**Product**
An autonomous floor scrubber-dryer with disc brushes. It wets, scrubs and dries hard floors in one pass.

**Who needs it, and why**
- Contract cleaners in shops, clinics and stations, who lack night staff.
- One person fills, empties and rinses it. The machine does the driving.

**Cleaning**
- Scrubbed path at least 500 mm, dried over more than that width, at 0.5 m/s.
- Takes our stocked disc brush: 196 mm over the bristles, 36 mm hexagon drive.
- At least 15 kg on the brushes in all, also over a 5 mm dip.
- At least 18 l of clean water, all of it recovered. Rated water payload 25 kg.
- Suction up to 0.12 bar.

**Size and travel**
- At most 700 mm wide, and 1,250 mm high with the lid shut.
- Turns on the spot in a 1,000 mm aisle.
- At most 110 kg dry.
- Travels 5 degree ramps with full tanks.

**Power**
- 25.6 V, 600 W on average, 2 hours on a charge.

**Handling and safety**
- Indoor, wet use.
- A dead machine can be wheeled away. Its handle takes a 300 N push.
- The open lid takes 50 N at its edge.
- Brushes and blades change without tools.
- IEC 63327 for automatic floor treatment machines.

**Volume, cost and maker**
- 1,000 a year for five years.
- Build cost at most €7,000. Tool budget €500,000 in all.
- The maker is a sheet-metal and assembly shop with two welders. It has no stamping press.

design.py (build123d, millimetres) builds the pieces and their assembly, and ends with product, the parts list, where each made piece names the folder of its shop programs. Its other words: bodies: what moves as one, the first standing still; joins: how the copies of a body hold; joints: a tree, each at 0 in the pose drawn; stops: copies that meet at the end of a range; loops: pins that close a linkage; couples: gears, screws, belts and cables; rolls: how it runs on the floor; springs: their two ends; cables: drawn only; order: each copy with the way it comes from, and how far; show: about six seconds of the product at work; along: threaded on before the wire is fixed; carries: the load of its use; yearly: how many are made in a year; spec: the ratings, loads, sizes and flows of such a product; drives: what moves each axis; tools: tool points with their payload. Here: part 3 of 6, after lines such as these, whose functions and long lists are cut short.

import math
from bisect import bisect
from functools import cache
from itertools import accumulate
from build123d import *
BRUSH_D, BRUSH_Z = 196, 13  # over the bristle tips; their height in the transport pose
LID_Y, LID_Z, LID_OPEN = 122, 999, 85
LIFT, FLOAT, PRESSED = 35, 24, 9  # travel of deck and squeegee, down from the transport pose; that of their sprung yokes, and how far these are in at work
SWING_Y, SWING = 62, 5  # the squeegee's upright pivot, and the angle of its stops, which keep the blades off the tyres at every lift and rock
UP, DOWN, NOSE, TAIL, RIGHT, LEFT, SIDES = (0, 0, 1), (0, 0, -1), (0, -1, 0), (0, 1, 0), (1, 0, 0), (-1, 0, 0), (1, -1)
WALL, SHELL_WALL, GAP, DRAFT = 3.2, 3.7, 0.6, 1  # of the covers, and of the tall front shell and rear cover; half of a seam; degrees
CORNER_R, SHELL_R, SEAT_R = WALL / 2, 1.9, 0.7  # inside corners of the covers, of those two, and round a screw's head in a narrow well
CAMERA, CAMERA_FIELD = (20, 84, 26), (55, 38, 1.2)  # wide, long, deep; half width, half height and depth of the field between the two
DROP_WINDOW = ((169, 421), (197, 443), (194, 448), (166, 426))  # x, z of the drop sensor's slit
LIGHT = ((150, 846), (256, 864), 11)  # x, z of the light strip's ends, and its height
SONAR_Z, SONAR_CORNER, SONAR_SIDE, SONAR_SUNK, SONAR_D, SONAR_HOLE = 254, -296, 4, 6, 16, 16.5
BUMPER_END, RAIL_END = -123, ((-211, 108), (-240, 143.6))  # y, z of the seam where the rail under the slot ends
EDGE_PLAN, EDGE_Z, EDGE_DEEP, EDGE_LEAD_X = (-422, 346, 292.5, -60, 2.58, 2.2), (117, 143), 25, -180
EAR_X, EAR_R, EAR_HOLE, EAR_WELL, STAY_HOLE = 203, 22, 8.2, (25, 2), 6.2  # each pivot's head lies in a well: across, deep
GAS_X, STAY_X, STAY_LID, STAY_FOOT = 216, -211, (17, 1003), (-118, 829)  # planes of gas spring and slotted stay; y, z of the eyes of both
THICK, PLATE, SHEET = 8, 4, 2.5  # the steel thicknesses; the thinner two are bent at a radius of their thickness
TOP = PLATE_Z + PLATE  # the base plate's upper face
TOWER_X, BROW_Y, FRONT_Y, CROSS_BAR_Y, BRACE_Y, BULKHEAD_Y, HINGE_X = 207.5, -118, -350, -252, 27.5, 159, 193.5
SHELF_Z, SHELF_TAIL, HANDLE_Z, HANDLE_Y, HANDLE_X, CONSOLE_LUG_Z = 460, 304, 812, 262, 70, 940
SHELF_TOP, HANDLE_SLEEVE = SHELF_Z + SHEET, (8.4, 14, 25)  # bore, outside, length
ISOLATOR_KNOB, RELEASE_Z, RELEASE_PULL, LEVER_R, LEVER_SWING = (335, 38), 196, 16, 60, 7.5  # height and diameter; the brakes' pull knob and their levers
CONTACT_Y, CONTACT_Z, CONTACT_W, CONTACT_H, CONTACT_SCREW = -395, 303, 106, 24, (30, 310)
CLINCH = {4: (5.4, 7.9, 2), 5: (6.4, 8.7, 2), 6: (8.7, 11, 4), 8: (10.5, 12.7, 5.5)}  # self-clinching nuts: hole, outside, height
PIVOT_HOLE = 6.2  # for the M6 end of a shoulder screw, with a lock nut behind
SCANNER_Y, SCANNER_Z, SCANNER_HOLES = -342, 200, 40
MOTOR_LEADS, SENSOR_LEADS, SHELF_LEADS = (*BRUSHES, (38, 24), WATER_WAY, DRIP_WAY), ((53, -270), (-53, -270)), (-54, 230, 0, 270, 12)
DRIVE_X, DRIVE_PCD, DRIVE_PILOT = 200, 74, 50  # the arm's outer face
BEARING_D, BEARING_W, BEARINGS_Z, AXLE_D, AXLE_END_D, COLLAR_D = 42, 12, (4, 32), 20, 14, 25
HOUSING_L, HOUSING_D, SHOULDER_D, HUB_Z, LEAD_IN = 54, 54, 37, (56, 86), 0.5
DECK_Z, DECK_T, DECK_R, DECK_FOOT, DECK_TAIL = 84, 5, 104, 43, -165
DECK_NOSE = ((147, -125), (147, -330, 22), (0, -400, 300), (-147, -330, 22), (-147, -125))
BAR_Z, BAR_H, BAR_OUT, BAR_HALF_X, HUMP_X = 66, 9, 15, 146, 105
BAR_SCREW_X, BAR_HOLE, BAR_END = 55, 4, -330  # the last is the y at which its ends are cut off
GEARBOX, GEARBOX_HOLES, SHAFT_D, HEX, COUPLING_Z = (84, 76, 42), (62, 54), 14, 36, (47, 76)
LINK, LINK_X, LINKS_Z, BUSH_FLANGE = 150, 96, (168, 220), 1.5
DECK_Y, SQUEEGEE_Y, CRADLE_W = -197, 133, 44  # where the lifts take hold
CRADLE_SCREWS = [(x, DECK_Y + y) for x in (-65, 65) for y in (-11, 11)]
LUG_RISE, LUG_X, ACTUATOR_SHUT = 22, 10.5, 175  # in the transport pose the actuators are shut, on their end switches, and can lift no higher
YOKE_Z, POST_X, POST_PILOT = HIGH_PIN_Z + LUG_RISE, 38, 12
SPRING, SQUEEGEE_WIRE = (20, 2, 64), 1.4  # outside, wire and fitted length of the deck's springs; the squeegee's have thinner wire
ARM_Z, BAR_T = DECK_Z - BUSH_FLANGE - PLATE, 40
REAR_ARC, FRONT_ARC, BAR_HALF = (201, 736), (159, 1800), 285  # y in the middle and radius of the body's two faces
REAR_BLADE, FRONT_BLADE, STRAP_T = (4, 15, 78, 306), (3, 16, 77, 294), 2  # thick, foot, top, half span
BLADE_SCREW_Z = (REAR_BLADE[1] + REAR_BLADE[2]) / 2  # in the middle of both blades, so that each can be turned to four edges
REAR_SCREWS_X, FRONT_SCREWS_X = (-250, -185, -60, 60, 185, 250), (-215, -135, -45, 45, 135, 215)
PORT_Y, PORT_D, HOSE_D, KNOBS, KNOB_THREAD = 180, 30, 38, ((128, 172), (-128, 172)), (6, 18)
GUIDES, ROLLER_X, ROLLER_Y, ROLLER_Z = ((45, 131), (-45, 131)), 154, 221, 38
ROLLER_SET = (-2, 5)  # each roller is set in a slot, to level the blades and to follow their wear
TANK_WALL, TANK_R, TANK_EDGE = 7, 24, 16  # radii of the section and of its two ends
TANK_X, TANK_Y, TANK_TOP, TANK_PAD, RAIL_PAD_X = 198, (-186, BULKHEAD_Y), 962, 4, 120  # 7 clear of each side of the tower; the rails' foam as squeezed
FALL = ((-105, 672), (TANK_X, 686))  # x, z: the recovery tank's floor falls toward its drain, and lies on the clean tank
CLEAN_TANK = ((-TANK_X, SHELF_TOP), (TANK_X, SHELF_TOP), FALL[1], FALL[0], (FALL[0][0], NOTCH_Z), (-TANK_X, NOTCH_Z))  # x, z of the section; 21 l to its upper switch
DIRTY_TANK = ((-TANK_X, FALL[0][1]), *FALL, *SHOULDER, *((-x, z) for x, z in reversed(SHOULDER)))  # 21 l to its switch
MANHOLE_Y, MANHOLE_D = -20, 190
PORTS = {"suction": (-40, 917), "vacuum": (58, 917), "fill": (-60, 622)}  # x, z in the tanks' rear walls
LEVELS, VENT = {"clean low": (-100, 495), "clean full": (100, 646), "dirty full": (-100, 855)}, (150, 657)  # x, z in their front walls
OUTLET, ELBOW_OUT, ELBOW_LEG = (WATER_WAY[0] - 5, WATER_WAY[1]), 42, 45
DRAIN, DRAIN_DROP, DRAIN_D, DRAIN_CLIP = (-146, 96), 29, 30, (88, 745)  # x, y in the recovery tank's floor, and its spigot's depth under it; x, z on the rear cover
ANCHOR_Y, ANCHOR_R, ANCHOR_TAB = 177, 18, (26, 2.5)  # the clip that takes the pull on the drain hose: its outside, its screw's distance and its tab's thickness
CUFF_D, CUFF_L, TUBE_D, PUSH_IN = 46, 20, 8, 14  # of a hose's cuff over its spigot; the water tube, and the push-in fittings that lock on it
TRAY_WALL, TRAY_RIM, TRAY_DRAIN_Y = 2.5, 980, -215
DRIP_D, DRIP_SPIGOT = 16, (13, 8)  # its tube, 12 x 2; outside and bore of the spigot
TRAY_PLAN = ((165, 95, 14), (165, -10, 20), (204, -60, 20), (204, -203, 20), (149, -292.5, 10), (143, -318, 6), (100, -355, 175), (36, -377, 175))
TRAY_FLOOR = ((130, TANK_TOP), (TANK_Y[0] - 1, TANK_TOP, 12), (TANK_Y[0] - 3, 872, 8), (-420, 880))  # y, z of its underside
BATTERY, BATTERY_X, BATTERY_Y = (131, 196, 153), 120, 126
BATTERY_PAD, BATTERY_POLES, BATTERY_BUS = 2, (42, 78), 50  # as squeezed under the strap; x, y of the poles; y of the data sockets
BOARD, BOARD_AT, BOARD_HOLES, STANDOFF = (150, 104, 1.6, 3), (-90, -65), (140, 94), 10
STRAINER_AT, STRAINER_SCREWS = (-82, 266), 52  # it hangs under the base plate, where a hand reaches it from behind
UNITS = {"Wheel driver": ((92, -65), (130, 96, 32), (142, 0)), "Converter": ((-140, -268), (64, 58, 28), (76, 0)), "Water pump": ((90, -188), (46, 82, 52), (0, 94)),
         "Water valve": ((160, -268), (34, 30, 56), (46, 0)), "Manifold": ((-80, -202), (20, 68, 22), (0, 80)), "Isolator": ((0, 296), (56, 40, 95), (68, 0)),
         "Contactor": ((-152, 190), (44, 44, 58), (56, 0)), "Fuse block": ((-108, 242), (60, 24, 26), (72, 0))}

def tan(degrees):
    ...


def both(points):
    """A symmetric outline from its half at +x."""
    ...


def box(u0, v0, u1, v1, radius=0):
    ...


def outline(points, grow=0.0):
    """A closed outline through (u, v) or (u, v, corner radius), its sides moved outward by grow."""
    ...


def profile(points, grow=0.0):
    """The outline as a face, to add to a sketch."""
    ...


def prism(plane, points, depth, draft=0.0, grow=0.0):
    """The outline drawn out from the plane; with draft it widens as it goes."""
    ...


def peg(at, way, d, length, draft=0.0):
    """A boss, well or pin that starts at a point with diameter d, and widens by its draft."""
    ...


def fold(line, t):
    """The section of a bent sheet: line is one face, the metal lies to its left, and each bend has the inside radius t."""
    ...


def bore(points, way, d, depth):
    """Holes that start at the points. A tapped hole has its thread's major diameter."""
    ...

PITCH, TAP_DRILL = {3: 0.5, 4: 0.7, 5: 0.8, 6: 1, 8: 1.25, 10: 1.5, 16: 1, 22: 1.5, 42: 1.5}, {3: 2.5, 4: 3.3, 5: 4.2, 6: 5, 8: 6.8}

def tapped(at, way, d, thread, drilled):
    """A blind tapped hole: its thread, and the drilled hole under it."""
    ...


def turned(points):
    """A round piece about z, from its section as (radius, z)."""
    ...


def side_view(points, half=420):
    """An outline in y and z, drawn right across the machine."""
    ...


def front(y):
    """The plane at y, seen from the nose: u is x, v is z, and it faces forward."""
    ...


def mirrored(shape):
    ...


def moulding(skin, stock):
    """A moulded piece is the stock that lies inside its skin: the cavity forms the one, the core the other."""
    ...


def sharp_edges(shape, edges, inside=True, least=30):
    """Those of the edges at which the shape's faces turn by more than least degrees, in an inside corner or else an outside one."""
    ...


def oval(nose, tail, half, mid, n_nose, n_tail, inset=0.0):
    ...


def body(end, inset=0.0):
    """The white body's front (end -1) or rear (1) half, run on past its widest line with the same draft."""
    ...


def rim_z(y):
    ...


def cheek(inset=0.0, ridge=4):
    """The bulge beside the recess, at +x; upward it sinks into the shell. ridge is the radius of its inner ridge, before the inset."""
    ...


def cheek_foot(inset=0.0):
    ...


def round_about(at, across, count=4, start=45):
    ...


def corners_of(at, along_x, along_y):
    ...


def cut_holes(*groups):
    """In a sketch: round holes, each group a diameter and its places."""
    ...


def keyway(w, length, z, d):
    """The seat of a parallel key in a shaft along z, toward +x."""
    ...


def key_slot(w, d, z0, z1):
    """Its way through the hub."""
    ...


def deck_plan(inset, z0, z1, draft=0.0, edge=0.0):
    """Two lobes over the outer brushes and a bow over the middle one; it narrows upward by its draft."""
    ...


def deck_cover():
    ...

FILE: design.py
def bar_screws():
    """Their seats, on the skirt's inside."""
    _, tip, radius = DECK_NOSE[2]
    centre = tip + radius * math.hypot(1, (DECK_NOSE[1][1] - tip) / DECK_NOSE[1][0])
    r = radius - 2.7 - (BAR_Z - DECK_FOOT + 14) * tan(1.5 * DRAFT)
    return [Vector(s * BAR_SCREW_X, centre - math.sqrt(r ** 2 - (BAR_SCREW_X - 5) ** 2), BAR_Z) for s in SIDES]


def make_deck_cover():
    with BuildPart() as cover:
        add(moulding(*deck_cover()))
        add(bore([p + Vector(TAIL) for p in bar_screws()], NOSE, BAR_HOLE, 6), mode=Mode.SUBTRACT)
    return cover.part


def bar_seat():
    """The deck cover's skirt, as the guard bar lies on it."""
    return deck_plan(-0.35, DECK_FOOT - 12, DECK_Z + 3, 1.5 * DRAFT)


@cache
def guard_bar():
    """The yellow bar: a channel, open toward the deck, with a hump near each end."""
    (x, y, _), tip = DECK_NOSE[1:3]
    end = tip[1] + (y - tip[1]) * 170 / x
    bow = lambda out: prism(Plane.XY.offset(BAR_Z - 30), [(170, -290), (170, end), tip, (-170, end), (-170, -290)], 60, 0, out)
    rail = lambda inset: prism(front(-392), box(-BAR_HALF_X, BAR_Z - BAR_H / 2 + 0.3, BAR_HALF_X, BAR_Z + BAR_H / 2 - 0.3, 3), -85, DRAFT * 0.7, -inset)
    hump = lambda s, inset: prism(front(-392), [(s * (HUMP_X - 22), BAR_Z - 4), (s * (HUMP_X + 22), BAR_Z - 4), (s * (HUMP_X + 15), BAR_Z + 9, 3), (s * (HUMP_X - 15), BAR_Z + 9, 3)], -85, DRAFT * 0.6, -inset)
    with BuildPart() as skin:
        add(rail(0) & bow(BAR_OUT))
        add([hump(s, 0) & bow(BAR_OUT - 4) for s in SIDES])
    with BuildPart() as stock:
        add(prism(front(BAR_END), box(-160, BAR_Z - 15, 160, BAR_Z + 15), 70))
        add([rail(2.5) & bow(BAR_OUT - 2.5), *(hump(s, 2.5) & bow(BAR_OUT - 6.5) for s in SIDES)], mode=Mode.SUBTRACT)
        for p in bar_screws():
            add(prism(front(-355), box(p.X - 3.4, BAR_Z - 6, p.X + 3.4, BAR_Z + 6), 35, DRAFT))
            add(peg(p + Vector(0, -15, 0), TAIL, 2.6, 20, DRAFT * 0.6), mode=Mode.SUBTRACT)
        add(bar_seat(), mode=Mode.SUBTRACT)
    return skin.part, stock.part


def make_guard_bar():
    return moulding(*guard_bar())


MAGNET, KEEPER = (32, 7), (34, 1.5)  # outside and height; the steel plate in the brush
COUPLING_H, MAGNET_SEAT = COUPLING_Z[1] - COUPLING_Z[0], (MAGNET[0] + 0.3, MAGNET[1])


def make_coupling():
    """Its hexagon drives the brush; z = 0 is its underside."""
    with BuildPart() as coupling:
        with BuildSketch():
            RegularPolygon(HEX / 2, 6, major_radius=False)
        extrude(amount=COUPLING_H)
        add(turned([(0, 0), (SHAFT_D / 2, 0), (SHAFT_D / 2, COUPLING_H - LEAD_IN), (SHAFT_D / 2 + LEAD_IN, COUPLING_H), (0, COUPLING_H)]), mode=Mode.SUBTRACT)
        add(peg((0, 0, 0), UP, *MAGNET_SEAT), mode=Mode.SUBTRACT)
        add(key_slot(BRUSH_KEY[0], SHAFT_D, 0, COUPLING_H), mode=Mode.SUBTRACT)
    return coupling.part


# ================================================================ lifts
def make_link():
    with BuildPart() as link:
        with BuildSketch():
            SlotCenterToCenter(LINK, 22)
            with GridLocations(LINK, 0, 2, 1):
                Circle(5, mode=Mode.SUBTRACT)
        extrude(amount=PLATE)
    return link.part


def cradle(y):
    """The U that hangs in the four links."""
    top = LINKS_Z[1] + 13
    with BuildPart() as u:
        add(prism(front(y + CRADLE_W / 2), fold([(-LINK_X, top), (-LINK_X, DECK_Z), (LINK_X, DECK_Z), (LINK_X, top)], PLATE), CRADLE_W))
        add(side_view([(y - CRADLE_W / 2, 0), (y + CRADLE_W / 2, 0), (y + CRADLE_W / 2, top, 12), (y - CRADLE_W / 2, top, 12)]), mode=Mode.INTERSECT)
        add(bore([(-LINK_X, y, z) for z in LINKS_Z], (1, 0, 0), PIVOT_HOLE, 2 * LINK_X), mode=Mode.SUBTRACT)
    return u.part


def make_deck_cradle():
    with BuildPart() as u:
        add(cradle(DECK_Y))
        add(bore([(*p, DECK_Z) for p in CRADLE_SCREWS], (0, 0, 1), 6.6, PLATE), mode=Mode.SUBTRACT)
    return u.part


def make_squeegee_cradle():
    with BuildPart() as u:
        add(cradle(SQUEEGEE_Y))
        add(prism(Plane.XY.offset(DECK_Z), both([(55, SQUEEGEE_Y - CRADLE_W / 2), (12, SWING_Y - 14, 10)]), PLATE))
        add(bore([(*p, DECK_Z) for p in ((0, SWING_Y), *GUIDES)], (0, 0, 1), PIVOT_HOLE, PLATE), mode=Mode.SUBTRACT)
    return u.part


def make_lug():
    with BuildPart() as lug:
        with BuildSketch():
            add(profile([(-12, 0), (12, 0), (12, LUG_RISE + 11, 10), (-12, LUG_RISE + 11, 10)]))
            add(cut_holes((6.3, [(0, LUG_RISE)])), mode=Mode.SUBTRACT)
        extrude(amount=PLATE)
    return lug.part


def make_yoke():
    with BuildPart() as yoke:
        with BuildSketch():
            RectangleRounded(2 * POST_X + 26, 34, 10)
            with GridLocations(2 * POST_X, 0, 2, 1):
                Circle(6, mode=Mode.SUBTRACT)
        extrude(amount=PLATE)
    return yoke.part


POST_H = YOKE_Z + PLATE + SPRING[2] - TOP
POST_D, POST_SHOULDER, STEM_D, PILOT_FIT, POST_PILOT_L = 18, YOKE_Z - 1 - TOP, 9.8, POST_PILOT - 0.03, PLATE - 0.5
POST_FOOT, POST_HEAD = (8, 14, 20), (6, 12, 17)  # thread, its depth, drilled depth


def make_post():
    """Its pilot stands in a reamed hole of the base plate; the stem's play takes up a quarter of a degree of lean."""
    r, pilot, stem, c = POST_D / 2, PILOT_FIT / 2, STEM_D / 2, LEAD_IN
    with BuildPart() as rod:
        add(turned([(0, -POST_PILOT_L), (pilot - c, -POST_PILOT_L), (pilot, c - POST_PILOT_L), (pilot, 0), (r, 0), (r, POST_SHOULDER), (stem, POST_SHOULDER), (stem, POST_H - c), (stem - c, POST_H), (0, POST_H)]))
        add([*tapped((0, 0, -POST_PILOT_L), UP, *POST_FOOT), *tapped((0, 0, POST_H), DOWN, *POST_HEAD)], mode=Mode.SUBTRACT)
    return rod.part


CAP_SLEEVE = SPRING[2] + PLATE + 1 - 15 - FLOAT  # reaches down to stop the yoke's bush
CAP_D, CAP_T, CAP_SLEEVE_D, CAP_BORE, CAP_HOLE = 24, 4, 15, 10.2, 6.6


def make_spring_cap():
    with BuildPart() as cap:
        add(turned([(0, -CAP_SLEEVE), (CAP_SLEEVE_D / 2, -CAP_SLEEVE), (CAP_SLEEVE_D / 2, 0), (CAP_D / 2, 0), (CAP_D / 2, CAP_T), (0, CAP_T)]))
        add([peg((0, 0, 0), DOWN, CAP_BORE, CAP_SLEEVE), peg((0, 0, 0), UP, CAP_HOLE, CAP_T)], mode=Mode.SUBTRACT)
    return cap.part


def coil(outside, wire, fitted):
    with BuildPart() as spring:
        add(turned(box(outside / 2 - wire, 0, outside / 2, fitted)))
    return spring.part


def make_spring():
    """1.8 N/mm and 35 N as fitted; with the deck's own weight a pair presses the brushes down with 21 kg, and with 18 to 27 over the float."""
    return coil(*SPRING)


def make_squeegee_spring():
    """0.5 N/mm and 10 N as fitted; with the squeegee's own weight a pair presses it down with 9 kg."""
    return coil(SPRING[0], SQUEEGEE_WIRE, SPRING[2])


# ================================================================ squeegee
def on_arc(arc, x, out=0.0, z=0.0):
    """The point of an arc at x, moved out along its normal (toward the tail), and that normal."""
    y, r = arc
    way = Vector(x, math.sqrt(r * r - x * x)) / r
    return Vector(0, y - r, z) + way * (r + out), way


def band(arc, half, inner, outer):
    """A strip along an arc, as a face."""
    near, far = ([on_arc(arc, x, out)[0] for x in (-half, 0, half)] for out in (inner, outer))
    return Face(Wire([Edge.make_three_point_arc(*near), Edge.make_line(near[2], far[2]), Edge.make_three_point_arc(*far[::-1]), Edge.make_line(far[0], near[0])]))

def blade_screws(out=0.0):
    """Rear, then front: where each lies, out from the body's face, and the way that its head looks."""
    rear = [on_arc(REAR_ARC, x, out and REAR_BLADE[0] + out, BLADE_SCREW_Z) for x in REAR_SCREWS_X]
    ahead = [on_arc(FRONT_ARC, x, out and -FRONT_BLADE[0] - out, BLADE_SCREW_Z) for x in FRONT_SCREWS_X]
    return rear + [(at, -way) for at, way in ahead]


BLADE_TAP, BLADE_HOLE, NOTCH, FRONT_STRAP_HALF = (4, 8, 11), 4.6, (5, 9), BAR_HALF - 10
EDGE_BREAK, BAR_CORNER = 0.25, 1  # the squeegee is rinsed and its blades are turned by hand, so its metal has no square edge


def squeegee_plan():
    rear, ahead = ([on_arc(arc, x)[0] for x in (-BAR_HALF, 0, BAR_HALF)] for arc in (REAR_ARC, FRONT_ARC))
    with BuildSketch() as plan:
        with BuildLine():
            ThreePointArc(*rear)
            ThreePointArc(*ahead)
            Line(rear[0], ahead[0])
            Line(rear[2], ahead[2])
        make_face()
        fillet(plan.vertices(), BAR_CORNER)
    return plan.face()


def make_squeegee_body():
    with BuildPart() as bar:
        extrude(Pos(0, 0, ARM_Z) * squeegee_plan(), amount=BAR_T, dir=DOWN)
        chamfer(sharp_edges(bar.part, bar.edges(), False), EDGE_BREAK)
        add([peg((0, PORT_Y, ARM_Z), DOWN, PORT_D, BAR_T), *bore([(*p, ARM_Z) for p in KNOBS], DOWN, TAP_DRILL[KNOB_THREAD[0]], BAR_T)], mode=Mode.SUBTRACT)
        add(bore([(*p, ARM_Z) for p in KNOBS], DOWN, *KNOB_THREAD), mode=Mode.SUBTRACT)
        for at, way in blade_screws():
            add(tapped(at + way, -way, BLADE_TAP[0], BLADE_TAP[1] + 1, BLADE_TAP[2] + 1), mode=Mode.SUBTRACT)
    return bar.part


def strip(arc, half, inner, outer, z0, z1, notches=(), broken=False):
    with BuildPart() as piece:
        add(Solid.extrude(Pos(0, 0, z0) * band(arc, half, inner, outer), (0, 0, z1 - z0)))
        if broken:
            chamfer(piece.edges(), EDGE_BREAK)
        add([peg(at - way, way, BLADE_HOLE, 10) for at, way in blade_screws()[6 * (arc == FRONT_ARC):][:6]], mode=Mode.SUBTRACT)
        for x in notches:
            at, way = on_arc(arc, x, 1, z0)
            add([prism(Plane(at, (way.Y, -way.X, 0), -way), box(-NOTCH[0] / 2, v - NOTCH[1], NOTCH[0] / 2, v + NOTCH[1]), 6) for v in (0, z1 - z0)], mode=Mode.SUBTRACT)
    return piece.part


NOTCHES_X, STRAP_Z = range(-210, 211, 60), (BLADE_SCREW_Z - 7.5, BLADE_SCREW_Z + 7.5)  # the water passes the front blade here


def make_rear_blade():
    t, z0, z1, half = REAR_BLADE
    return strip(REAR_ARC, half, 0, t, z0, z1)


def make_front_blade():
    t, z0, z1, half = FRONT_BLADE
    return strip(FRONT_ARC, half, -t, 0, z0, z1, NOTCHES_X)


def make_rear_strap():
    return strip(REAR_ARC, BAR_HALF, REAR_BLADE[0], REAR_BLADE[0] + STRAP_T, *STRAP_Z, broken=True)


def make_front_strap():
    return strip(FRONT_ARC, FRONT_STRAP_HALF, -FRONT_BLADE[0] - STRAP_T, -FRONT_BLADE[0], *STRAP_Z, broken=True)


def bent_swing_arm():
    """As it comes from the brake."""
    root = ROLLER_X - 12
    with BuildPart() as arm:
        with BuildSketch(Plane.XY.offset(ARM_Z)):
            add(profile(both([(14, SWING_Y - 15, 10), (78, 118, 30), (root, 156, 10), (root, ROLLER_Y + 13), (112, ROLLER_Y + 13, 10), (70, 210, 20)])))
            add(cut_holes((10, [(0, SWING_Y)]), (HOSE_D - 3, [(0, PORT_Y)]), (6.6, KNOBS)), mode=Mode.SUBTRACT)
            for x, y in GUIDES:  # the ends of these slots stop the swing
                reach, angle = math.hypot(x, y - SWING_Y), math.degrees(math.atan2(y - SWING_Y, x))
                SlotArc(Edge.make_circle(reach, Plane((0, SWING_Y, 0)), angle - SWING + 0.1, angle + SWING - 0.1), 10.3, mode=Mode.SUBTRACT)
        extrude(amount=PLATE)
        leg = prism(front(ROLLER_Y + 13), fold([(ROLLER_X, ROLLER_Z - 11), (ROLLER_X, ARM_Z + PLATE), (root, ARM_Z + PLATE)], PLATE), 26)
        add([leg, mirrored(leg)])
        with BuildSketch(Plane.YZ):
            with Locations((ROLLER_Y, ROLLER_Z + sum(ROLLER_SET) / 2)):
                SlotCenterToCenter(ROLLER_SET[1] - ROLLER_SET[0], PIVOT_HOLE, rotation=90)
        extrude(amount=ROLLER_X, both=True, mode=Mode.SUBTRACT)
    return arm.part


def make_swing_arm():
    with BuildPart() as arm:
        add(bent_swing_arm())
        openings = [edge for face in arm.faces() for wire in face.inner_wires() for edge in wire.edges()]
        chamfer([edge for edge in sharp_edges(arm.part, arm.edges(), False, 60) if edge not in openings], EDGE_BREAK)
    return arm.part


SPIGOT_L, SPIGOT_WALL = 42, 1.5


def make_suction_spigot():
    with BuildPart() as tube:
        add(turned(box(HOSE_D / 2 - SPIGOT_WALL, 0, HOSE_D / 2, SPIGOT_L)))
    return tube.part


# ================================================================ tanks
def tank(section, inset=0.0):
    with BuildPart() as solid:
        with BuildSketch(front(TANK_Y[1] - inset)):
            add(profile([(*p, TANK_R) for p in section], -inset))
        extrude(amount=TANK_Y[1] - TANK_Y[0] - 2 * inset, dir=(0, -1, 0))
        fillet([edge for end in solid.faces().filter_by(Axis.Y) for edge in end.edges()], TANK_EDGE - inset)
    return solid.part


PORT_HOLE, LEVEL_HOLE, NIPPLE_HOLE, DRAIN_HOLE = 50, 23, 12, 40
# Openings: the way that their wall looks, their place and their diameter
port_hole = lambda name: (TAIL, (PORTS[name][0], TANK_Y[1], PORTS[name][1]), PORT_HOLE)
level_hole = lambda name: (NOSE, (LEVELS[name][0], TANK_Y[0], LEVELS[name][1]), LEVEL_HOLE)
CLEAN_OPENINGS = [port_hole("fill"), level_hole("clean low"), level_hole("clean full"), (DOWN, (*OUTLET, SHELF_TOP), NIPPLE_HOLE), (NOSE, (VENT[0], TANK_Y[0], VENT[1]), NIPPLE_HOLE)]
DIRTY_OPENINGS = [port_hole("suction"), port_hole("vacuum"), level_hole("dirty full"), (DOWN, (*DRAIN, FALL[0][1]), DRAIN_HOLE), (UP, (0, MANHOLE_Y, TANK_TOP), MANHOLE_D)]


def ported_tank(section, openings):
    with BuildPart() as shell:
        add(tank(section))
        add(tank(section, TANK_WALL), mode=Mode.SUBTRACT)
        add([peg(place, -Vector(way), d, TANK_WALL + 1) for way, place, d in openings], mode=Mode.SUBTRACT)
    return shell.part


def make_clean_tank():
    return ported_tank(CLEAN_TANK, CLEAN_OPENINGS)


def make_recovery_tank():
    return ported_tank(DIRTY_TANK, DIRTY_OPENINGS)


GASKET, SEAL_FLANGE, DISH = 6, 3, 22  # the foam round the manhole, as sold; the flange of each tank seal
COVER_R = MANHOLE_D / 2 - 0.7 * GASKET


@cache
def tank_cover():
    """A dished plug with a grip; it squeezes the gasket by 30%, and the vacuum draws it in. z = 0 is its flange's underside."""
    r = COVER_R + 0.1
    with BuildPart() as skin:
        add(turned([(0, -DISH), (r - 0.4, -DISH, 6), (r, 0), (r + 17, 0), (r + 17.6, 20), (0, 20)]))
    with BuildPart() as stock:
        add(turned([(0, -28), (r + 25, -28), (r + 25, 3), (r - 3, 3), (r - 3.4, 3 - DISH, 3), (0, 3 - DISH)]))
        add(prism(Plane.XY.offset(3), box(-50, -1, 50, 1), -DISH - 2, DRAFT * 0.6))  # the grip
    return skin.part, stock.part


def make_tank_cover():
    return moulding(*tank_cover())


@cache
def drip_tray():
    """Catches what is splashed or dripped under the lid, and leads it to one spigot. The manhole's gasket holds it to the tank."""
    foot, top, floor = TRAY_FLOOR[2][1], TRAY_RIM + 30, [*TRAY_FLOOR, (TRAY_FLOOR[-1][0], 1100), (TRAY_FLOOR[0][0], 1100)]
    tub = lambda inset: prism(Plane.XY.offset(foot - 10), both(TRAY_PLAN), top - foot + inset, DRAFT, -0.8 - inset) & prism(Plane.YZ.offset(-250), floor, 500, grow=-inset)
    with BuildPart() as skin:
        add(tub(0))
        add(peg((0, TRAY_DRAIN_Y, foot - CUFF_L), UP, DRIP_SPIGOT[0], CUFF_L + 2, DRAFT))
    with BuildPart() as stock:
        add(side_view([(120, foot - 30), (120, TRAY_RIM), (-200, TRAY_RIM, 20), (-260, rim_z(-260) - 1, 20), (-410, rim_z(-410) - 1), (-410, foot - 30)]))
        add(tub(TRAY_WALL), mode=Mode.SUBTRACT)
        add(peg((0, TRAY_DRAIN_Y, foot - CUFF_L - 1), UP, DRIP_SPIGOT[1], CUFF_L + 10, DRAFT), mode=Mode.SUBTRACT)
        add(peg((0, MANHOLE_Y, TANK_TOP - 1), UP, MANHOLE_D, TRAY_WALL + 2), mode=Mode.SUBTRACT)
    return skin.part, stock.part


def make_drip_tray():
    return moulding(*drip_tray())


CAGE_D, CAGE_L, SEAL_COLLAR = 52, 100, 10


@cache
def cage():
    """The debris basket, pushed onto the rubber collar of the inlet's seal. Its shut side is a baffle toward the vacuum port; its slots look down and away."""
    r = CAGE_D / 2
    slot = Solid.make_loft([Pos(0, 0, z) * outline(box(inner, -w / 2, r + 6, w / 2)) for z, inner, w in ((20, r - 4, 2.4), (CAGE_L + 2, 13, 4))], ruled=True)
    with BuildPart() as skin:
        add(turned([(0, -20), (r + 2.5, -20), (r + 2, SEAL_COLLAR), (r - 6, CAGE_L, 4), (0, CAGE_L)]))
        add([Rot(0, 0, 30 * k) * slot for k in range(7)], mode=Mode.SUBTRACT)
    with BuildPart() as stock:
        add(turned([(r, 0), (r + 10, 0), (r + 10, CAGE_L + 5), (0, CAGE_L + 5), (0, CAGE_L - 2), (r - 7.8, CAGE_L - 2, 2), (r - SEAL_COLLAR * tan(DRAFT * 0.6), SEAL_COLLAR)]))
        flat = prism(front(3), [(r - 0.25, SEAL_COLLAR), (r - 7.95, CAGE_L - 2), (r, CAGE_L - 2), (r + 1, SEAL_COLLAR)], 6)
        add([Rot(0, 0, 30 * k) * flat for k in range(7)])  # its inside is flat along each slot, where the mould shuts
    return skin.part, stock.part


def make_cage():
    return moulding(*cage())


# ================================================================ lid's pivots and stay
STAY_L = math.dist(STAY_FOOT, STAY_LID)
STAY_STROKE = (Vector(LID_Y, LID_Z) + Vector(STAY_LID[0] - LID_Y, STAY_LID[1] - LID_Z).rotate(Axis.Z, -LID_OPEN) - Vector(*STAY_FOOT)).length - STAY_L


def make_lid_stay():
    """Hangs on the lid by its eye, the origin."""
    long, slot = STAY_L + STAY_STROKE - 0.15, STAY_STROKE + 4
    with BuildPart() as stay:
        with BuildSketch():
            with Locations((long / 2, 0)):
                SlotCenterToCenter(long, 20)
            with Locations((long - slot / 2, 0)):
                SlotCenterToCenter(slot, 10.3, mode=Mode.SUBTRACT)
            Circle(STAY_HOLE / 2, mode=Mode.SUBTRACT)
        extrude(amount=PLATE)
    return stay.part


SLEEVE_D, SLEEVE_L, SLEEVE_BORE, SLEEVE_HEAD = 8, EAR_X - EAR_WELL[1] + 0.6 - HINGE_X, 5.3, (18, 1.5)


def make_lid_sleeve():
    """The lid turns on it; a screw draws it against the hinge bracket."""
    r, (head, lip) = SLEEVE_D / 2, SLEEVE_HEAD
    with BuildPart() as sleeve:
        add(turned([(SLEEVE_BORE / 2, 0), (r - 0.3, 0), (r, 0.3), (r, SLEEVE_L), (head / 2, SLEEVE_L), (head / 2, SLEEVE_L + lip), (SLEEVE_BORE / 2, SLEEVE_L + lip)]))
    return sleeve.part


# ================================================================ bought parts, modelled simply
def make_screw(kind, d, length):
    """ISO 4762 cap screw, ISO 7380 button screw or pan-head tapping screw; the shank points to -z."""
    head, high = {"cap": ({4: 7, 5: 8.5, 6: 10, 8: 13}.get(d), d), "button": ({3: 5.7, 4: 7.6, 5: 9.5, 6: 10.5, 8: 14}.get(d), 0.55 * d), "tapping": (1.9 * d, 0.7 * d)}[kind]
    key = {3: 2, 4: 2.5, 5: 3, 6: 4, 8: 5}.get(d, 2) + (kind == "cap") * (0.5 if d == 4 else 1)
    top = [(head / 2, high - d / 10), (head / 2 - d / 10, high)] if kind == "cap" else [(head / 2, 0.15 * high), (0.38 * head, 0.7 * high), (0.24 * head, high)]
    tip = [(0.1 * d, -length), (d / 2, 0.8 * d - length)] if kind == "tapping" else [(0.38 * d, -length), (d / 2, 0.12 * d - length)]
    with BuildPart() as screw:
        add(turned([(0, -length), *tip, (d / 2, 0), (head / 2, 0), *top, (0, high)]))
        with BuildSketch(Plane.XY.offset(high)):
            RegularPolygon(key / 2, 6, major_radius=False)
        extrude(amount=-0.55 * high, mode=Mode.SUBTRACT)
    return screw.part


def make_ring(bore_d, outside, high):
    """A washer, ring magnet or bearing ring, standing on z = 0."""
    with BuildPart() as ring:
        add(turned(box(bore_d / 2, 0, outside / 2, high)))
    return ring.part


def make_clinch_nut(d):
    """Its body stands on the sheet at z = 0."""
    hole, outside, high = CLINCH[d]
    with BuildPart() as nut:
        add(turned([(d / 2, -0.9), (hole / 2, -0.9), (hole / 2, 0), (outside / 2, 0), (outside / 2, high), (d / 2, high)]))
    return nut.part


def make_lock_nut(d):
    """ISO 7040, standing on z = 0."""
    flats, steel, high = {5: (8, 4.7, 6.2), 6: (10, 5.2, 7), 8: (13, 6.8, 9.2), 10: (16, 8.4, 11.4)}[d]
    with BuildPart() as nut:
        with BuildSketch():
            RegularPolygon(flats / 2, 6, major_radius=False)
        extrude(amount=steel)
        add(turned([(0, steel), (0.47 * flats, steel), (0.4 * flats, high), (0, high)]))
        add(peg((0, 0, 0), UP, d, high), mode=Mode.SUBTRACT)
    return nut.part


def make_thumb_screw(d, length, neck):
    """A flat knurled head of four diameters, on a neck."""
    high = neck + 0.8 * d
    with BuildPart() as screw:
        add(turned([(0, -length), (0.4 * d, -length), (d / 2, 0.12 * d - length), (d / 2, 0), (d, 0), (d, neck), (2 * d, neck), (2 * d, high, 0.5), (0, high)]))
        with Locations((0, 0, neck + 0.4 * d)):
            with PolarLocations(2 * d + 0.2, 24):
                Cylinder(0.7, d + 1, mode=Mode.SUBTRACT)
    return screw.part


def make_pot_magnet():
    """Its face is z = 0."""
    with BuildPart() as magnet:
        add(turned([(5.5, 0), (MAGNET[0] / 2, 0), (MAGNET[0] / 2, MAGNET[1], 1), (2.75, MAGNET[1]), (2.75, MAGNET[1] / 2), (5.5, MAGNET[1] / 2)]))
    return magnet.part


def make_bush(d, length, flange, lip):
    with BuildPart() as bush:
        add(turned([(d / 2 + 0.02, 0), (flange / 2, 0), (flange / 2, lip), (d / 2 + 1, lip), (d / 2 + 1, length), (d / 2 + 0.02, length)]))
    return bush.part


def make_shoulder_screw(d, length):
    """A 12 mm shoulder with M10, a 10 with M8, an 8 with M6, or a 6 with M5; z = 0 is the shoulder's seat."""
    thread, tip, head, high = {12: (5, 16, 9, 9), 10: (4, 13, 8, 7), 8: (3, 11, 6.5, 5.5), 6: (2.5, 9.5, 5, 4.5)}[d]
    with BuildPart() as screw:
        add(turned([(0, -tip), (thread - 0.6, -tip), (thread, 0.6 - tip), (thread, 0), (d / 2 - 0.01, 0), (d / 2 - 0.01, length), (head, length), (head, length + high - 0.5), (head - 0.5, length + high), (0, length + high)]))
        with BuildSketch(Plane.XY.offset(length + high)):
            RegularPolygon(d / 4, 6, major_radius=False)
        extrude(amount=-0.6 * high, mode=Mode.SUBTRACT)
    return screw.part


def make_pin(grip):
    """A 6 mm clevis pin with a groove for a DIN 6799 clip; its head lies under z = 0."""
    with BuildPart() as pin:
        add(turned([(0, -2), (5, -2), (5, 0), (2.98, 0), (2.98, grip), (2.5, grip), (2.5, grip + 0.75), (2.98, grip + 0.75), (2.98, grip + 2), (2.5, grip + 2.5), (0, grip + 2.5)]))
    return pin.part


def make_clip(groove, outside, thick, mouth):
    with BuildPart() as clip:
        add(make_ring(groove, outside, thick))
        with Locations((outside / 2, 0, 0)):
            Box(outside, mouth, 3 * thick, mode=Mode.SUBTRACT)
    return clip.part


def make_key(w, length):
    with BuildPart() as key:
        add(prism(Plane.YZ, box(-w / 2, -length / 2, w / 2, length / 2, w / 2), w))
    return key.part


def make_seal():
    with BuildPart() as seal:
        add(turned([(COLLAR_D / 2, 1), (COLLAR_D / 2 + 1.5, 1), (COLLAR_D / 2 + 2.5, 5), (19.5, 5), (19.5, 0), (21, 0), (21, 7), (COLLAR_D / 2 + 1, 7), (COLLAR_D / 2, 2)]))
    return seal.part


def make_drive_gearbox():
    """z = 0 is its face on the arm."""
    with BuildPart() as case:
        add(turned([(0, -64), (33, -64), (33, -10), (45, -10), (45, 0), (DRIVE_PILOT / 2, 0), (DRIVE_PILOT / 2, -3.5), (12.6, -3.5), (12.6, -32), (0, -32)]))
        add(bore([(*p, 0) for p in round_about((0, 0), DRIVE_PCD)], (0, 0, -1), 6, 10), mode=Mode.SUBTRACT)
    return case.part


def make_drive_output():
    with BuildPart() as hollow:
        add(turned([(0, -31.8), (12.5, -31.8), (12.5, 2), (AXLE_END_D / 2 + 0.5, 2), (AXLE_END_D / 2, 1.5), (AXLE_END_D / 2, -28), (0, -28)]))
        add(key_slot(5, AXLE_END_D, -28, 2), mode=Mode.SUBTRACT)
    return hollow.part


def make_can(d, z0, z1):
    """A motor, brake or encoder of the gearmotor."""
    with BuildPart() as can:
        add(turned([(0, z0), (d / 2, z0, 3), (d / 2, z1, 1), (0, z1)]))
    return can.part


WHEEL_MOTOR, WHEEL_BRAKE, WHEEL_ENCODER = (72, -129, -64), (56, -158, -129), (44, -174, -158)  # diameter, and z of both ends
LEVER_Z = (WHEEL_BRAKE[1] + WHEEL_BRAKE[2]) / 2


def make_wheel_brake():
    with BuildPart() as brake:
        add(make_can(*WHEEL_BRAKE))
        add([peg((0, s * 22, LEVER_Z), (0, s, 0), 5.1, 7) for s in SIDES], mode=Mode.SUBTRACT)
    return brake.part


def make_brake_lever():
    """The hand release: a yoke on two pins, with an eye for the wire."""
    with BuildPart() as lever:
        add(turned(box(30, LEVER_Z - 5, 33, LEVER_Z + 5)))
        add(prism(Plane.XY.offset(LEVER_Z - 5), box(-40, -40, -6, 40), 10), mode=Mode.SUBTRACT)
        add(prism(Plane.XY.offset(LEVER_Z - 2), box(31, -6, LEVER_R + 6, 6), 4))
        add([peg((0, s * 22.2, LEVER_Z), (0, s, 0), 5, 9) for s in SIDES])
        add(peg((LEVER_R, 0, LEVER_Z - 2), UP, 2, 4), mode=Mode.SUBTRACT)
    return lever.part


def make_release_body():
    """Of the brakes' pull knob; its barrel goes through the tail bracket, whose face is z = 0."""
    with BuildPart() as barrel:
        add(turned([(0, -34), (4, -34), (SONAR_D / 2, -22), (SONAR_D / 2, 0), (11, 0), (11, 3), (6, 3), (6, 26), (3.05, 26), (3.05, -14), (0, -14)]))
    return barrel.part


def make_release_knob():
    with BuildPart() as knob:
        add(turned([(0, -13), (3, -13), (3, 26), (6, 26), (6, 33), (13, 35, 2), (13, 42, 3), (0, 42)]))
    return knob.part


def make_brush_motor():
    """z = 0 is its face on the deck plate."""
    with BuildPart() as motor:
        with BuildSketch():
            RectangleRounded(*GEARBOX[:2], 12)
        extrude(amount=GEARBOX[2])
        add(turned([(0, -4), (20, -4), (20, 1), (34, 1), (34, 128), (35, 128), (35, 142, 4), (7, 142), (7, 148), (0, 148)]))
        add(peg((0, 0, -4), (0, 0, 1), 20.2, 24), mode=Mode.SUBTRACT)
        add(bore([(*p, 0) for p in corners_of((0, 0), *GEARBOX_HOLES)], (0, 0, 1), 5, 11), mode=Mode.SUBTRACT)
    return motor.part


SHAFT_END, BRUSH_KEY = COUPLING_Z[0] + MAGNET[1] + 0.5 - DECK_Z, (5, 12, COUPLING_Z[1] - 8.5 - DECK_Z, SHAFT_D)


def make_brush_shaft():
    with BuildPart() as shaft:
        add(turned([(2.5, SHAFT_END), (6.5, SHAFT_END), (6.99, SHAFT_END + 0.5), (6.99, COUPLING_Z[1] - DECK_Z), (10, COUPLING_Z[1] - DECK_Z), (10, 19.8), (0, 19.8), (0, SHAFT_END + 13), (2.5, SHAFT_END + 13)]))
        add(keyway(*BRUSH_KEY), mode=Mode.SUBTRACT)
    return shaft.part


def make_brush():
    """A tufted disc with a hexagon socket and a steel plate in its floor; a trough leads the water through it. Pulled off, it slides out under the raised deck."""
    root = DECK_FOOT
    with BuildPart() as brush:
        add(turned([(0, root), (87, root), (87, root + 10, 3), (64, root + 12), (62, root + 4), (42, root + 4), (38, root + 12), (0, root + 12)]))
        with BuildSketch(Plane.XY.offset(COUPLING_Z[0])):
            RegularPolygon(HEX / 2 + 0.2, 6, major_radius=False)
        extrude(amount=30, mode=Mode.SUBTRACT)
        add(peg((0, 0, COUPLING_Z[0]), DOWN, *KEEPER), mode=Mode.SUBTRACT)
        add(bore([(*p, root) for p in round_about((0, 0), 104, 6)], (0, 0, 1), 10, 8), mode=Mode.SUBTRACT)
        for count, top, tip in ((46, 82, BRUSH_D / 2 - 5.8), (30, 66, 74)):
            tuft = Solid.make_loft([Pos(top, 0, root + 1) * Wire.make_circle(4.4), Pos(tip, 0, BRUSH_Z) * Wire.make_circle(5.6)], ruled=True)
            add([Rot(0, 0, 360 * k / count) * tuft for k in range(count)])
    return brush.part


def make_actuator():
    """The rear pin is the origin and lies along x; the rod points down and the motor lies at +y."""
    with BuildPart() as case:
        with BuildSketch(Plane.XY.offset(-14)):
            with Locations((0, 19)):
                SlotCenterToCenter(38, 44, rotation=90)
        extrude(amount=-30)
        add(prism(Plane.YZ.offset(-10), [(-10, -15), (10, -15), (10, 10, 10), (-10, 10, 10)], 20))
        add([peg((0, 0, -44), (0, 0, -1), 33, 94), peg((0, 38, -44), (0, 0, -1), 34, 58), peg((0, 38, -14), (0, 0, 1), 10, 10)])
        add([peg((-10, 0, 0), (1, 0, 0), 6.2, 20), peg((0, 0, -43), (0, 0, -1), 20.3, 100)], mode=Mode.SUBTRACT)
    return case.part


def make_actuator_rod():
    with BuildPart() as rod:
        add(turned([(0, -10), (8, -10), (10, -8), (10, ACTUATOR_SHUT - 45), (0, ACTUATOR_SHUT - 45)]))
        add(peg((-10, 0, 0), (1, 0, 0), 6.2, 20), mode=Mode.SUBTRACT)
    return rod.part


def make_roller(d, wide, hub, hole):
    """A plain-bored wheel, about its middle."""
    with BuildPart() as wheel:
        add(turned([(hole / 2, -hub / 2), (8, -hub / 2), (9, 1 - wide / 2), (d / 2 - 6, 1 - wide / 2), (d / 2 - 5, -wide / 2), (d / 2, -wide / 2, 3), (d / 2, wide / 2, 3), (d / 2 - 5, wide / 2), (d / 2 - 6, wide / 2 - 1), (9, wide / 2 - 1), (8, hub / 2), (hole / 2, hub / 2)]))
    return wheel.part


def make_star_knob():
    with BuildPart() as knob:
        add(turned([(0, -20), (3, -20), (3, 0), (7, 0), (7, 10), (16, 13), (16, 21, 3), (0, 21)]))
        with PolarLocations(19, 6):
            Cylinder(5.5, 60, mode=Mode.SUBTRACT)
    return knob.part


def make_scanner():
    """Hangs head down from z = 0."""
    with BuildPart() as scanner:
        with BuildSketch():
            RectangleRounded(58, 58, 8)
        extrude(amount=-26)
        add(turned([(0, -54), (23, -54, 4), (27, -26), (0, -26)]))
        add(bore([(s * SCANNER_HOLES / 2, 10, 0) for s in (1, -1)], (0, 0, -1), 4, 9), mode=Mode.SUBTRACT)
    return scanner.part


def make_camera():
    """z = 0 is its glass."""
    w, long, deep = CAMERA
    with BuildPart() as camera:
        with BuildSketch():
            SlotOverall(long - 3, w - 0.6, rotation=90)
        extrude(amount=-deep)
        with BuildSketch():
            SlotOverall(long - 7, w - 4.6, rotation=90)
        extrude(amount=-0.8, mode=Mode.SUBTRACT)
        add([peg((0, v, 0), (0, 0, -1), d, 2.5) for v, d in ((28, 7), (12, 8), (-8, 7), (-27, 8))], mode=Mode.SUBTRACT)
        add(bore([(0, v, -deep) for v in (-22.5, 22.5)], (0, 0, 1), 3, 5), mode=Mode.SUBTRACT)
    return camera.part


def make_camera_glass():
    with BuildPart() as glass:
        with BuildSketch():
            SlotOverall(CAMERA[1] - 7, CAMERA[0] - 4.6, rotation=90)
            add(cut_holes((5, [(0, v) for v in (28, 12, -8, -27)])), mode=Mode.SUBTRACT)
        extrude(amount=-0.8)
    return glass.part


def make_sonar():
    """Two ultrasonic heads on a plate; its threaded barrel goes through the cover."""
    with BuildPart() as sonar:
        with BuildSketch():
            SlotOverall(50, 20)
        extrude(amount=3)
        add([peg((-14, 0, 3), (0, 0, 1), 16, 2), peg((14, 0, 3), (0, 0, 1), 16, 7), peg((0, 0, 0), DOWN, SONAR_D, 12)])
    return sonar.part


def make_dock_sensor():
    with BuildPart() as eye:
        add(prism(front(-406), box(-13, 187, 13, 199, 2), -14, DRAFT, 0.1))
    return eye.part


def make_drop_sensor():
    """Sits in the right cheek cap's window; the left one is its mirror image."""
    with BuildPart() as eye:
        add(prism(front(-395), DROP_WINDOW, -60, DRAFT))
        add(cheek(1) & cheek_foot(1), mode=Mode.INTERSECT)
        add(body(-1, -1), mode=Mode.SUBTRACT)
    return eye.part


def make_light_strip():
    (x0, z0), (x1, z1), high = LIGHT
    way = Vector(1, -0.55, 0).normalized()
    with BuildPart() as light:
        add(prism(Plane((140, -150, (z0 + z1) / 2), (-way.Y, way.X, (z1 - z0) / 268), way), box(-170, -high / 2, 96, high / 2, high / 2 - 0.5), 200))
        add(body(-1, -2), mode=Mode.INTERSECT)
        add(body(-1, -0.03), mode=Mode.SUBTRACT)
    return light.part


def make_charging_contact():
    """Two sprung, ribbed rollers in a black holder; z = 0 is its back."""
    with BuildPart() as block:
        Box(CONTACT_W, CONTACT_H, 9, align=(Align.CENTER, Align.CENTER, Align.MIN))
        add(peg((-CONTACT_W / 2, 0, 9), (1, 0, 0), 12, CONTACT_W))
        add([peg((s * (3 + 5.2 * k), 0, 9), (s, 0, 0), 17, 3.2) for s in (1, -1) for k in range(10)])
        add(bore([(s * CONTACT_SCREW[0], CONTACT_SCREW[1] - CONTACT_Z, 0) for s in SIDES], UP, 5, 8), mode=Mode.SUBTRACT)
    return block.part


def make_battery():
    """Both poles are shrouded plugs at its tail end, with the data sockets ahead of them."""
    with BuildPart() as battery:
        with BuildSketch():
            RectangleRounded(*BATTERY[:2], 8)
        extrude(amount=BATTERY[2])
        fillet(battery.edges().group_by(Axis.Z)[-1], 4)
        add([peg((s * BATTERY_POLES[0], y, BATTERY[2] - 1), UP, d, 14) for s in SIDES for y, d in ((BATTERY_POLES[1], 18), (BATTERY_BUS, 12))])
    return battery.part


def make_pad(wide, long, thick):
    """A strip of foam tape, drawn as sold; its glued face is z = 0."""
    with BuildPart() as pad:
        Box(wide, long, thick, align=(Align.CENTER, Align.CENTER, Align.MIN))
    return pad.part


def make_safety_edge():
    """A hollow rubber profile that switches after 3 and gives 12 more; its chamber and contacts are not drawn"""
    (foot, top), ((y0, z0), (y1, z1)) = EDGE_Z, RAIL_END
    with BuildPart() as edge:
        add(Solid.make_loft([Pos(0, 0, z) * oval(*EDGE_PLAN, inset) for z, inset in ((foot, 1.5), (foot + 1.5, 0), (top - 1.5, 0), (top, 1.5))], ruled=True))
        add(side_view([(-450, z0), (y0 - CORNER_R, z0), (y1 - CORNER_R, z1), (-450, z1)]), mode=Mode.INTERSECT)
        add(Solid.make_loft([Pos(0, 0, z) * oval(*EDGE_PLAN, EDGE_DEEP - 0.03 - c) for z, c in ((z0, 0), (top - 1.5, 0), (top + 1, 2.5))], ruled=True), mode=Mode.SUBTRACT)
    return edge.part


def make_grommet(hole, t):
    """Sits in a sheet that lies between z = 0 and t."""
    r = hole / 2
    with BuildPart() as grommet:
        add(turned([(r - 2.5, -1.5), (r + 0.8, -1.5), (r + 0.8, 0), (r, 0), (r, t), (r + 2.5, t), (r + 2.5, t + 1.5), (r - 2.5, t + 1.5)]))
    return grommet.part


def make_edge_strip():
    """Lines the shelf's cable way, like a grommet."""
    with BuildPart() as strip:
        add([prism(Plane.XY.offset(SHELF_Z + z), box(*SHELF_LEADS), high, grow=lip) for z, high, lip in ((-1.5, 1.5, 1), (0, SHEET, 0), (SHEET, 1.5, 2.5))])
        add(prism(Plane.XY.offset(SHELF_Z - 2), box(*SHELF_LEADS), SHEET + 4, grow=-2), mode=Mode.SUBTRACT)
    return strip.part


def make_tank_seal(hole, inside, flange, lip, collar, wall=TANK_WALL):
    """Snaps into a hole of the tank's wall, which lies under z = 0; it is drawn with its bore as sold."""
    r, back = hole / 2, -wall - collar
    with BuildPart() as seal:
        add(turned([(inside / 2, back), (r + lip - 0.5, back), (r + lip, back + 1), (r + lip, -wall), (r, -wall), (r, 0), (r + flange, 0), (r + flange, SEAL_FLANGE), (inside / 2 + 1, SEAL_FLANGE), (inside / 2, SEAL_FLANGE - 2)]))
    return seal.part


def make_cuff(hose):
    """A soft end of a hose, with its bore as sold; the spigot that stretches it ends at z = 0."""
    with BuildPart() as cuff:
        add(turned([(HOSE_D / 2 - 1, -CUFF_L), (CUFF_D / 2, -CUFF_L), (CUFF_D / 2, 0), (hose / 2 + 3.5, 15), (hose / 2 + 1.3, 15), (hose / 2 + 0.1, 5), (hose / 2 + 0.1, 0), (HOSE_D / 2 - 1, 0)]))
    return cuff.part


def make_hose_clamp():
    """A worm-drive clamp, drawn tight on a cuff and placed as that is; its worm lies at +x."""
    r, z = CUFF_D / 2 - 0.3, -CUFF_L / 2 - 2
    with BuildPart() as clamp:
        add(turned(box(r, z - 4.5, r + 0.7, z + 4.5)))
        add([prism(Plane.XY.offset(z - 5.5), box(r + 0.3, -8, r + 9, 8, 1), 11), peg((r + 5, 8, z), TAIL, 7, 7)])
    return clamp.part


def make_hose_anchor():
    """A P-clip on its tab at z = 0, whose screw is the origin; the hose lies along y."""
    reach, thick = ANCHOR_TAB
    with BuildPart() as clip:
        with BuildSketch(front(7.5)):
            add(profile(box(-8, 0, reach, thick)))
            with Locations((reach, ANCHOR_R)):
                Circle(ANCHOR_R - 0.2)
                Circle(DRAIN_D / 2, mode=Mode.SUBTRACT)
        extrude(amount=15)
        add(peg((0, 0, 0), UP, 6.4, thick), mode=Mode.SUBTRACT)
    return clip.part


def make_drain_plug():
    """The drain hose's end, with its screw cap; the hose ends at z = 0."""
    with BuildPart() as plug:
        add(turned([(15.1, -20), (18, -20), (18, 38), (15, 40), (15, 44), (18, 44), (18, 54, 2), (0, 54), (0, 36), (13, 36), (13, 0), (15.1, 0)]))
    return plug.part


CLIP_OUT, CLIP_STRIP = 32, 0.8  # from the clip's foot to the middle of what it holds; its thickness


def make_drain_clip():
    """A spring tool clip for 36 mm with flared lips, on a foot at z = 0; the pipe lies along y."""
    t, mouth = CLIP_STRIP, CLIP_OUT + 9
    with BuildPart() as clip:
        with BuildSketch(front(5)):
            with Locations((0, CLIP_OUT)):
                Circle(18 + t)
            add(profile(box(-6, 0, 6, CLIP_OUT - 16)))
            add([profile(box(t - 6, t, 6 - t, CLIP_OUT)), profile(box(-25, mouth, 25, mouth + 20))], mode=Mode.SUBTRACT)
            add([profile([(s * 16, mouth - 1), (s * 17, mouth - 1), (s * 21, mouth + 6), (s * 20, mouth + 6)]) for s in SIDES])
            with Locations((0, CLIP_OUT)):
                Circle(18, mode=Mode.SUBTRACT)
        extrude(amount=10)
        add(peg((0, 0, 0), UP, 4.5, t), mode=Mode.SUBTRACT)
    return clip.part


def make_drain_outlet():
    """Spin-welded under the recovery tank, flush with its floor; its spigot points to the tail, and ends in a bead that the clamped cuff cannot pass."""
    with BuildPart() as outlet:
        add(turned([(0, -DRAIN_DROP - 20), (20, -DRAIN_DROP - 20, 8), (20, -4), (27, -4), (27, 0), (DRAIN_HOLE / 2, 0), (DRAIN_HOLE / 2, TANK_WALL), (0, TANK_WALL)]))
        add(peg((0, 0, -DRAIN_DROP), TAIL, HOSE_D, ELBOW_LEG))
        add(peg((0, ELBOW_LEG - 1, -DRAIN_DROP), NOSE, HOSE_D, 4, 12))
        add([peg((0, 0, -DRAIN_DROP - 16.5), UP, 34, 60), peg((0, 0, -DRAIN_DROP), TAIL, 32, ELBOW_LEG)], mode=Mode.SUBTRACT)
    return outlet.part


BALL_D, FLOAT_OUT, FLOAT_SEAT, FLOAT_FOOT, SEAT_BORE = 40, 62, -27, -104, 28  # the cage's axis from the wall; z of its seat and floor from the port
BALL_Z = FLOAT_FOOT + BALL_D / 2
BALL_RISE = round(FLOAT_SEAT - math.sqrt(BALL_D ** 2 - SEAT_BORE ** 2) / 2 - BALL_Z, 1)

def make_float_cage():
    """The float shut-off, pushed onto the collar of the vacuum port's seal; the tank's wall is y = 0, and the cage hangs ahead of it."""
    r, axis = CAGE_D / 2, Pos(0, -FLOAT_OUT, 0)
    with BuildPart() as cage:
        add([peg((0, 0, 0), NOSE, CAGE_D + 4, SEAL_COLLAR + 4), peg((0, 0, 0), NOSE, 46, FLOAT_OUT), axis * turned([(0, FLOAT_FOOT - 2), (24, FLOAT_FOOT - 2), (24, 24, 8), (0, 24)])])
        add([peg((0, 0, 0), NOSE, 2 * r, SEAL_COLLAR), peg((0, 0, 0), NOSE, 41, FLOAT_OUT)], mode=Mode.SUBTRACT)
        add(axis * turned([(0, FLOAT_FOOT), (21.5, FLOAT_FOOT), (21.5, FLOAT_SEAT), (SEAT_BORE / 2, FLOAT_SEAT), (SEAT_BORE / 2, FLOAT_SEAT + 3), (21.5, FLOAT_SEAT + 3), (21.5, 21.5, 6), (0, 21.5)]), mode=Mode.SUBTRACT)
        add([axis * Rot(0, 0, 60 * k) * prism(Plane.XY.offset(FLOAT_FOOT + 4), box(-r, -8, r, 8), FLOAT_SEAT - FLOAT_FOOT - 12) for k in range(3)], mode=Mode.SUBTRACT)
    return cage.part


def make_float_ball():
    with BuildPart() as ball:
        Sphere(BALL_D / 2)
    return ball.part


def make_back_nut(d):
    """The thin nut of a panel fitting; it hangs under z = 0."""
    with BuildPart() as nut:
        with BuildSketch():
            RegularPolygon(d / 2 + 2 + d // 20, 6, major_radius=False)
            Circle(d / 2, mode=Mode.SUBTRACT)
        extrude(amount=-5)
    return nut.part


def make_unit(size, screws, nipples=(), bore_d=None):
    """A boxed unit on a foot flange, with plugs, or with push-in fittings for a tube of bore_d (x, y, z, way, d)."""
    with BuildPart() as unit:
        with BuildSketch():
            RectangleRounded(size[0] + 24 * bool(screws[0]), size[1] + 24 * bool(screws[1]), 4)
            add(cut_holes((4.5, [(s * screws[0] / 2, s * screws[1] / 2) for s in (1, -1)])), mode=Mode.SUBTRACT)
        extrude(amount=3)
        with BuildSketch():
            RectangleRounded(*size[:2], 5)
        extrude(amount=size[2])
        fillet(unit.edges().group_by(Axis.Z)[-1], 3)
        for *at, way, d in nipples:
            add(peg(at, way, d, 12))
            add(peg(at, way, bore_d or d - 3, 12), mode=Mode.SUBTRACT)
    return unit.part


NIPPLES = {"Wheel driver": [(x, 48, z, TAIL, 11) for x in (-58, -46) for z in (10, 24)] + [(-54, -48, 16, NOSE, 9)], "Converter": [(x, 0, 28, UP, 10) for x in (-15, 15)], "Water pump": [(0, y, 52, UP, PUSH_IN) for y in (25, -25)],
           "Water valve": [(x, 0, 56, UP, PUSH_IN) for x in (-8, 8)], "Manifold": [(0, y, 22, UP, PUSH_IN) for y in (-24, -8, 8, 24)], "Isolator": [(x, 0, 95, UP, 14) for x in (-14, 14)],
           "Contactor": [(0, y, 58, UP, 18) for y in (-11, 11)], "Fuse block": [(x, 0, 26, UP, 10) for x in (-21, -7, 7, 21)]}
COMPUTER_PLUGS = [(x, 25) for x in (-66, -53, -40, -14, 14, 40, 53, 66)] + [(x, 0) for x in (-61, -46, -26, 46, 61)] + [(x, -25) for x in (-60, -36, -8, 8, 36, 60)]  # x, and how far under its middle


def make_isolator():
    """Its knob turns in a socket in its rear face, and is held there by a collar."""
    _, size, screws = UNITS["Isolator"]
    with BuildPart() as switch:
        add(make_unit(size, screws, NIPPLES["Isolator"]))
        add(peg((0, size[1] / 2, ISOLATOR_KNOB[0] - TOP), NOSE, 12.1, 15), mode=Mode.SUBTRACT)
        add(peg((0, size[1] / 2 - 10.8, ISOLATOR_KNOB[0] - TOP), NOSE, 16.2, 4.2), mode=Mode.SUBTRACT)
    return switch.part


def make_isolator_knob():
    """z = 0 is the switch's face."""
    r = ISOLATOR_KNOB[1] / 2
    with BuildPart() as knob:
        add(turned([(0, -14.9), (8, -14.9), (8, -10.9), (6, -10.9), (6, 0.1), (r, 0.1), (r, 20, 2), (0, 20)]))
        add(prism(Plane.XY.offset(19), box(-5, 2 - r, 5, r - 2, 4), 13))
    return knob.part


STRAINER_PORTS = [(x, -18, -24) for x in (-8, 8)]  # in and out


def make_strainer():
    """Hangs from z = 0: a head with its shut-off cock, and a bowl that unscrews to clean the mesh or to drain the tank."""
    with BuildPart() as strainer:
        with BuildSketch():
            RectangleRounded(STRAINER_SCREWS + 12, 36, 4)
            add(cut_holes((4.5, [(s * STRAINER_SCREWS / 2, 0) for s in SIDES])), mode=Mode.SUBTRACT)
        extrude(amount=-PLATE)
        add([prism(Plane.XY, box(-18, -18, 18, 18, 5), -70), turned([(0, -136), (16, -136, 5), (17, -70), (0, -70)])])
        add([peg((0, 18, -58), TAIL, 12, 6), prism(front(24), box(-4, -88, 4, -52, 3), -6), *bore(STRAINER_PORTS, NOSE, PUSH_IN, 12)])
        add(bore(STRAINER_PORTS, NOSE, TUBE_D, 12), mode=Mode.SUBTRACT)
    return strainer.part


def make_standoff():
    with BuildPart() as standoff:
        with BuildSketch():
            RegularPolygon(2.75, 6, major_radius=False)
        extrude(amount=STANDOFF)
        add(peg((0, 0, 0), DOWN, 3, 6))
        add(peg((0, 0, STANDOFF), DOWN, 3, 7), mode=Mode.SUBTRACT)
    return standoff.part
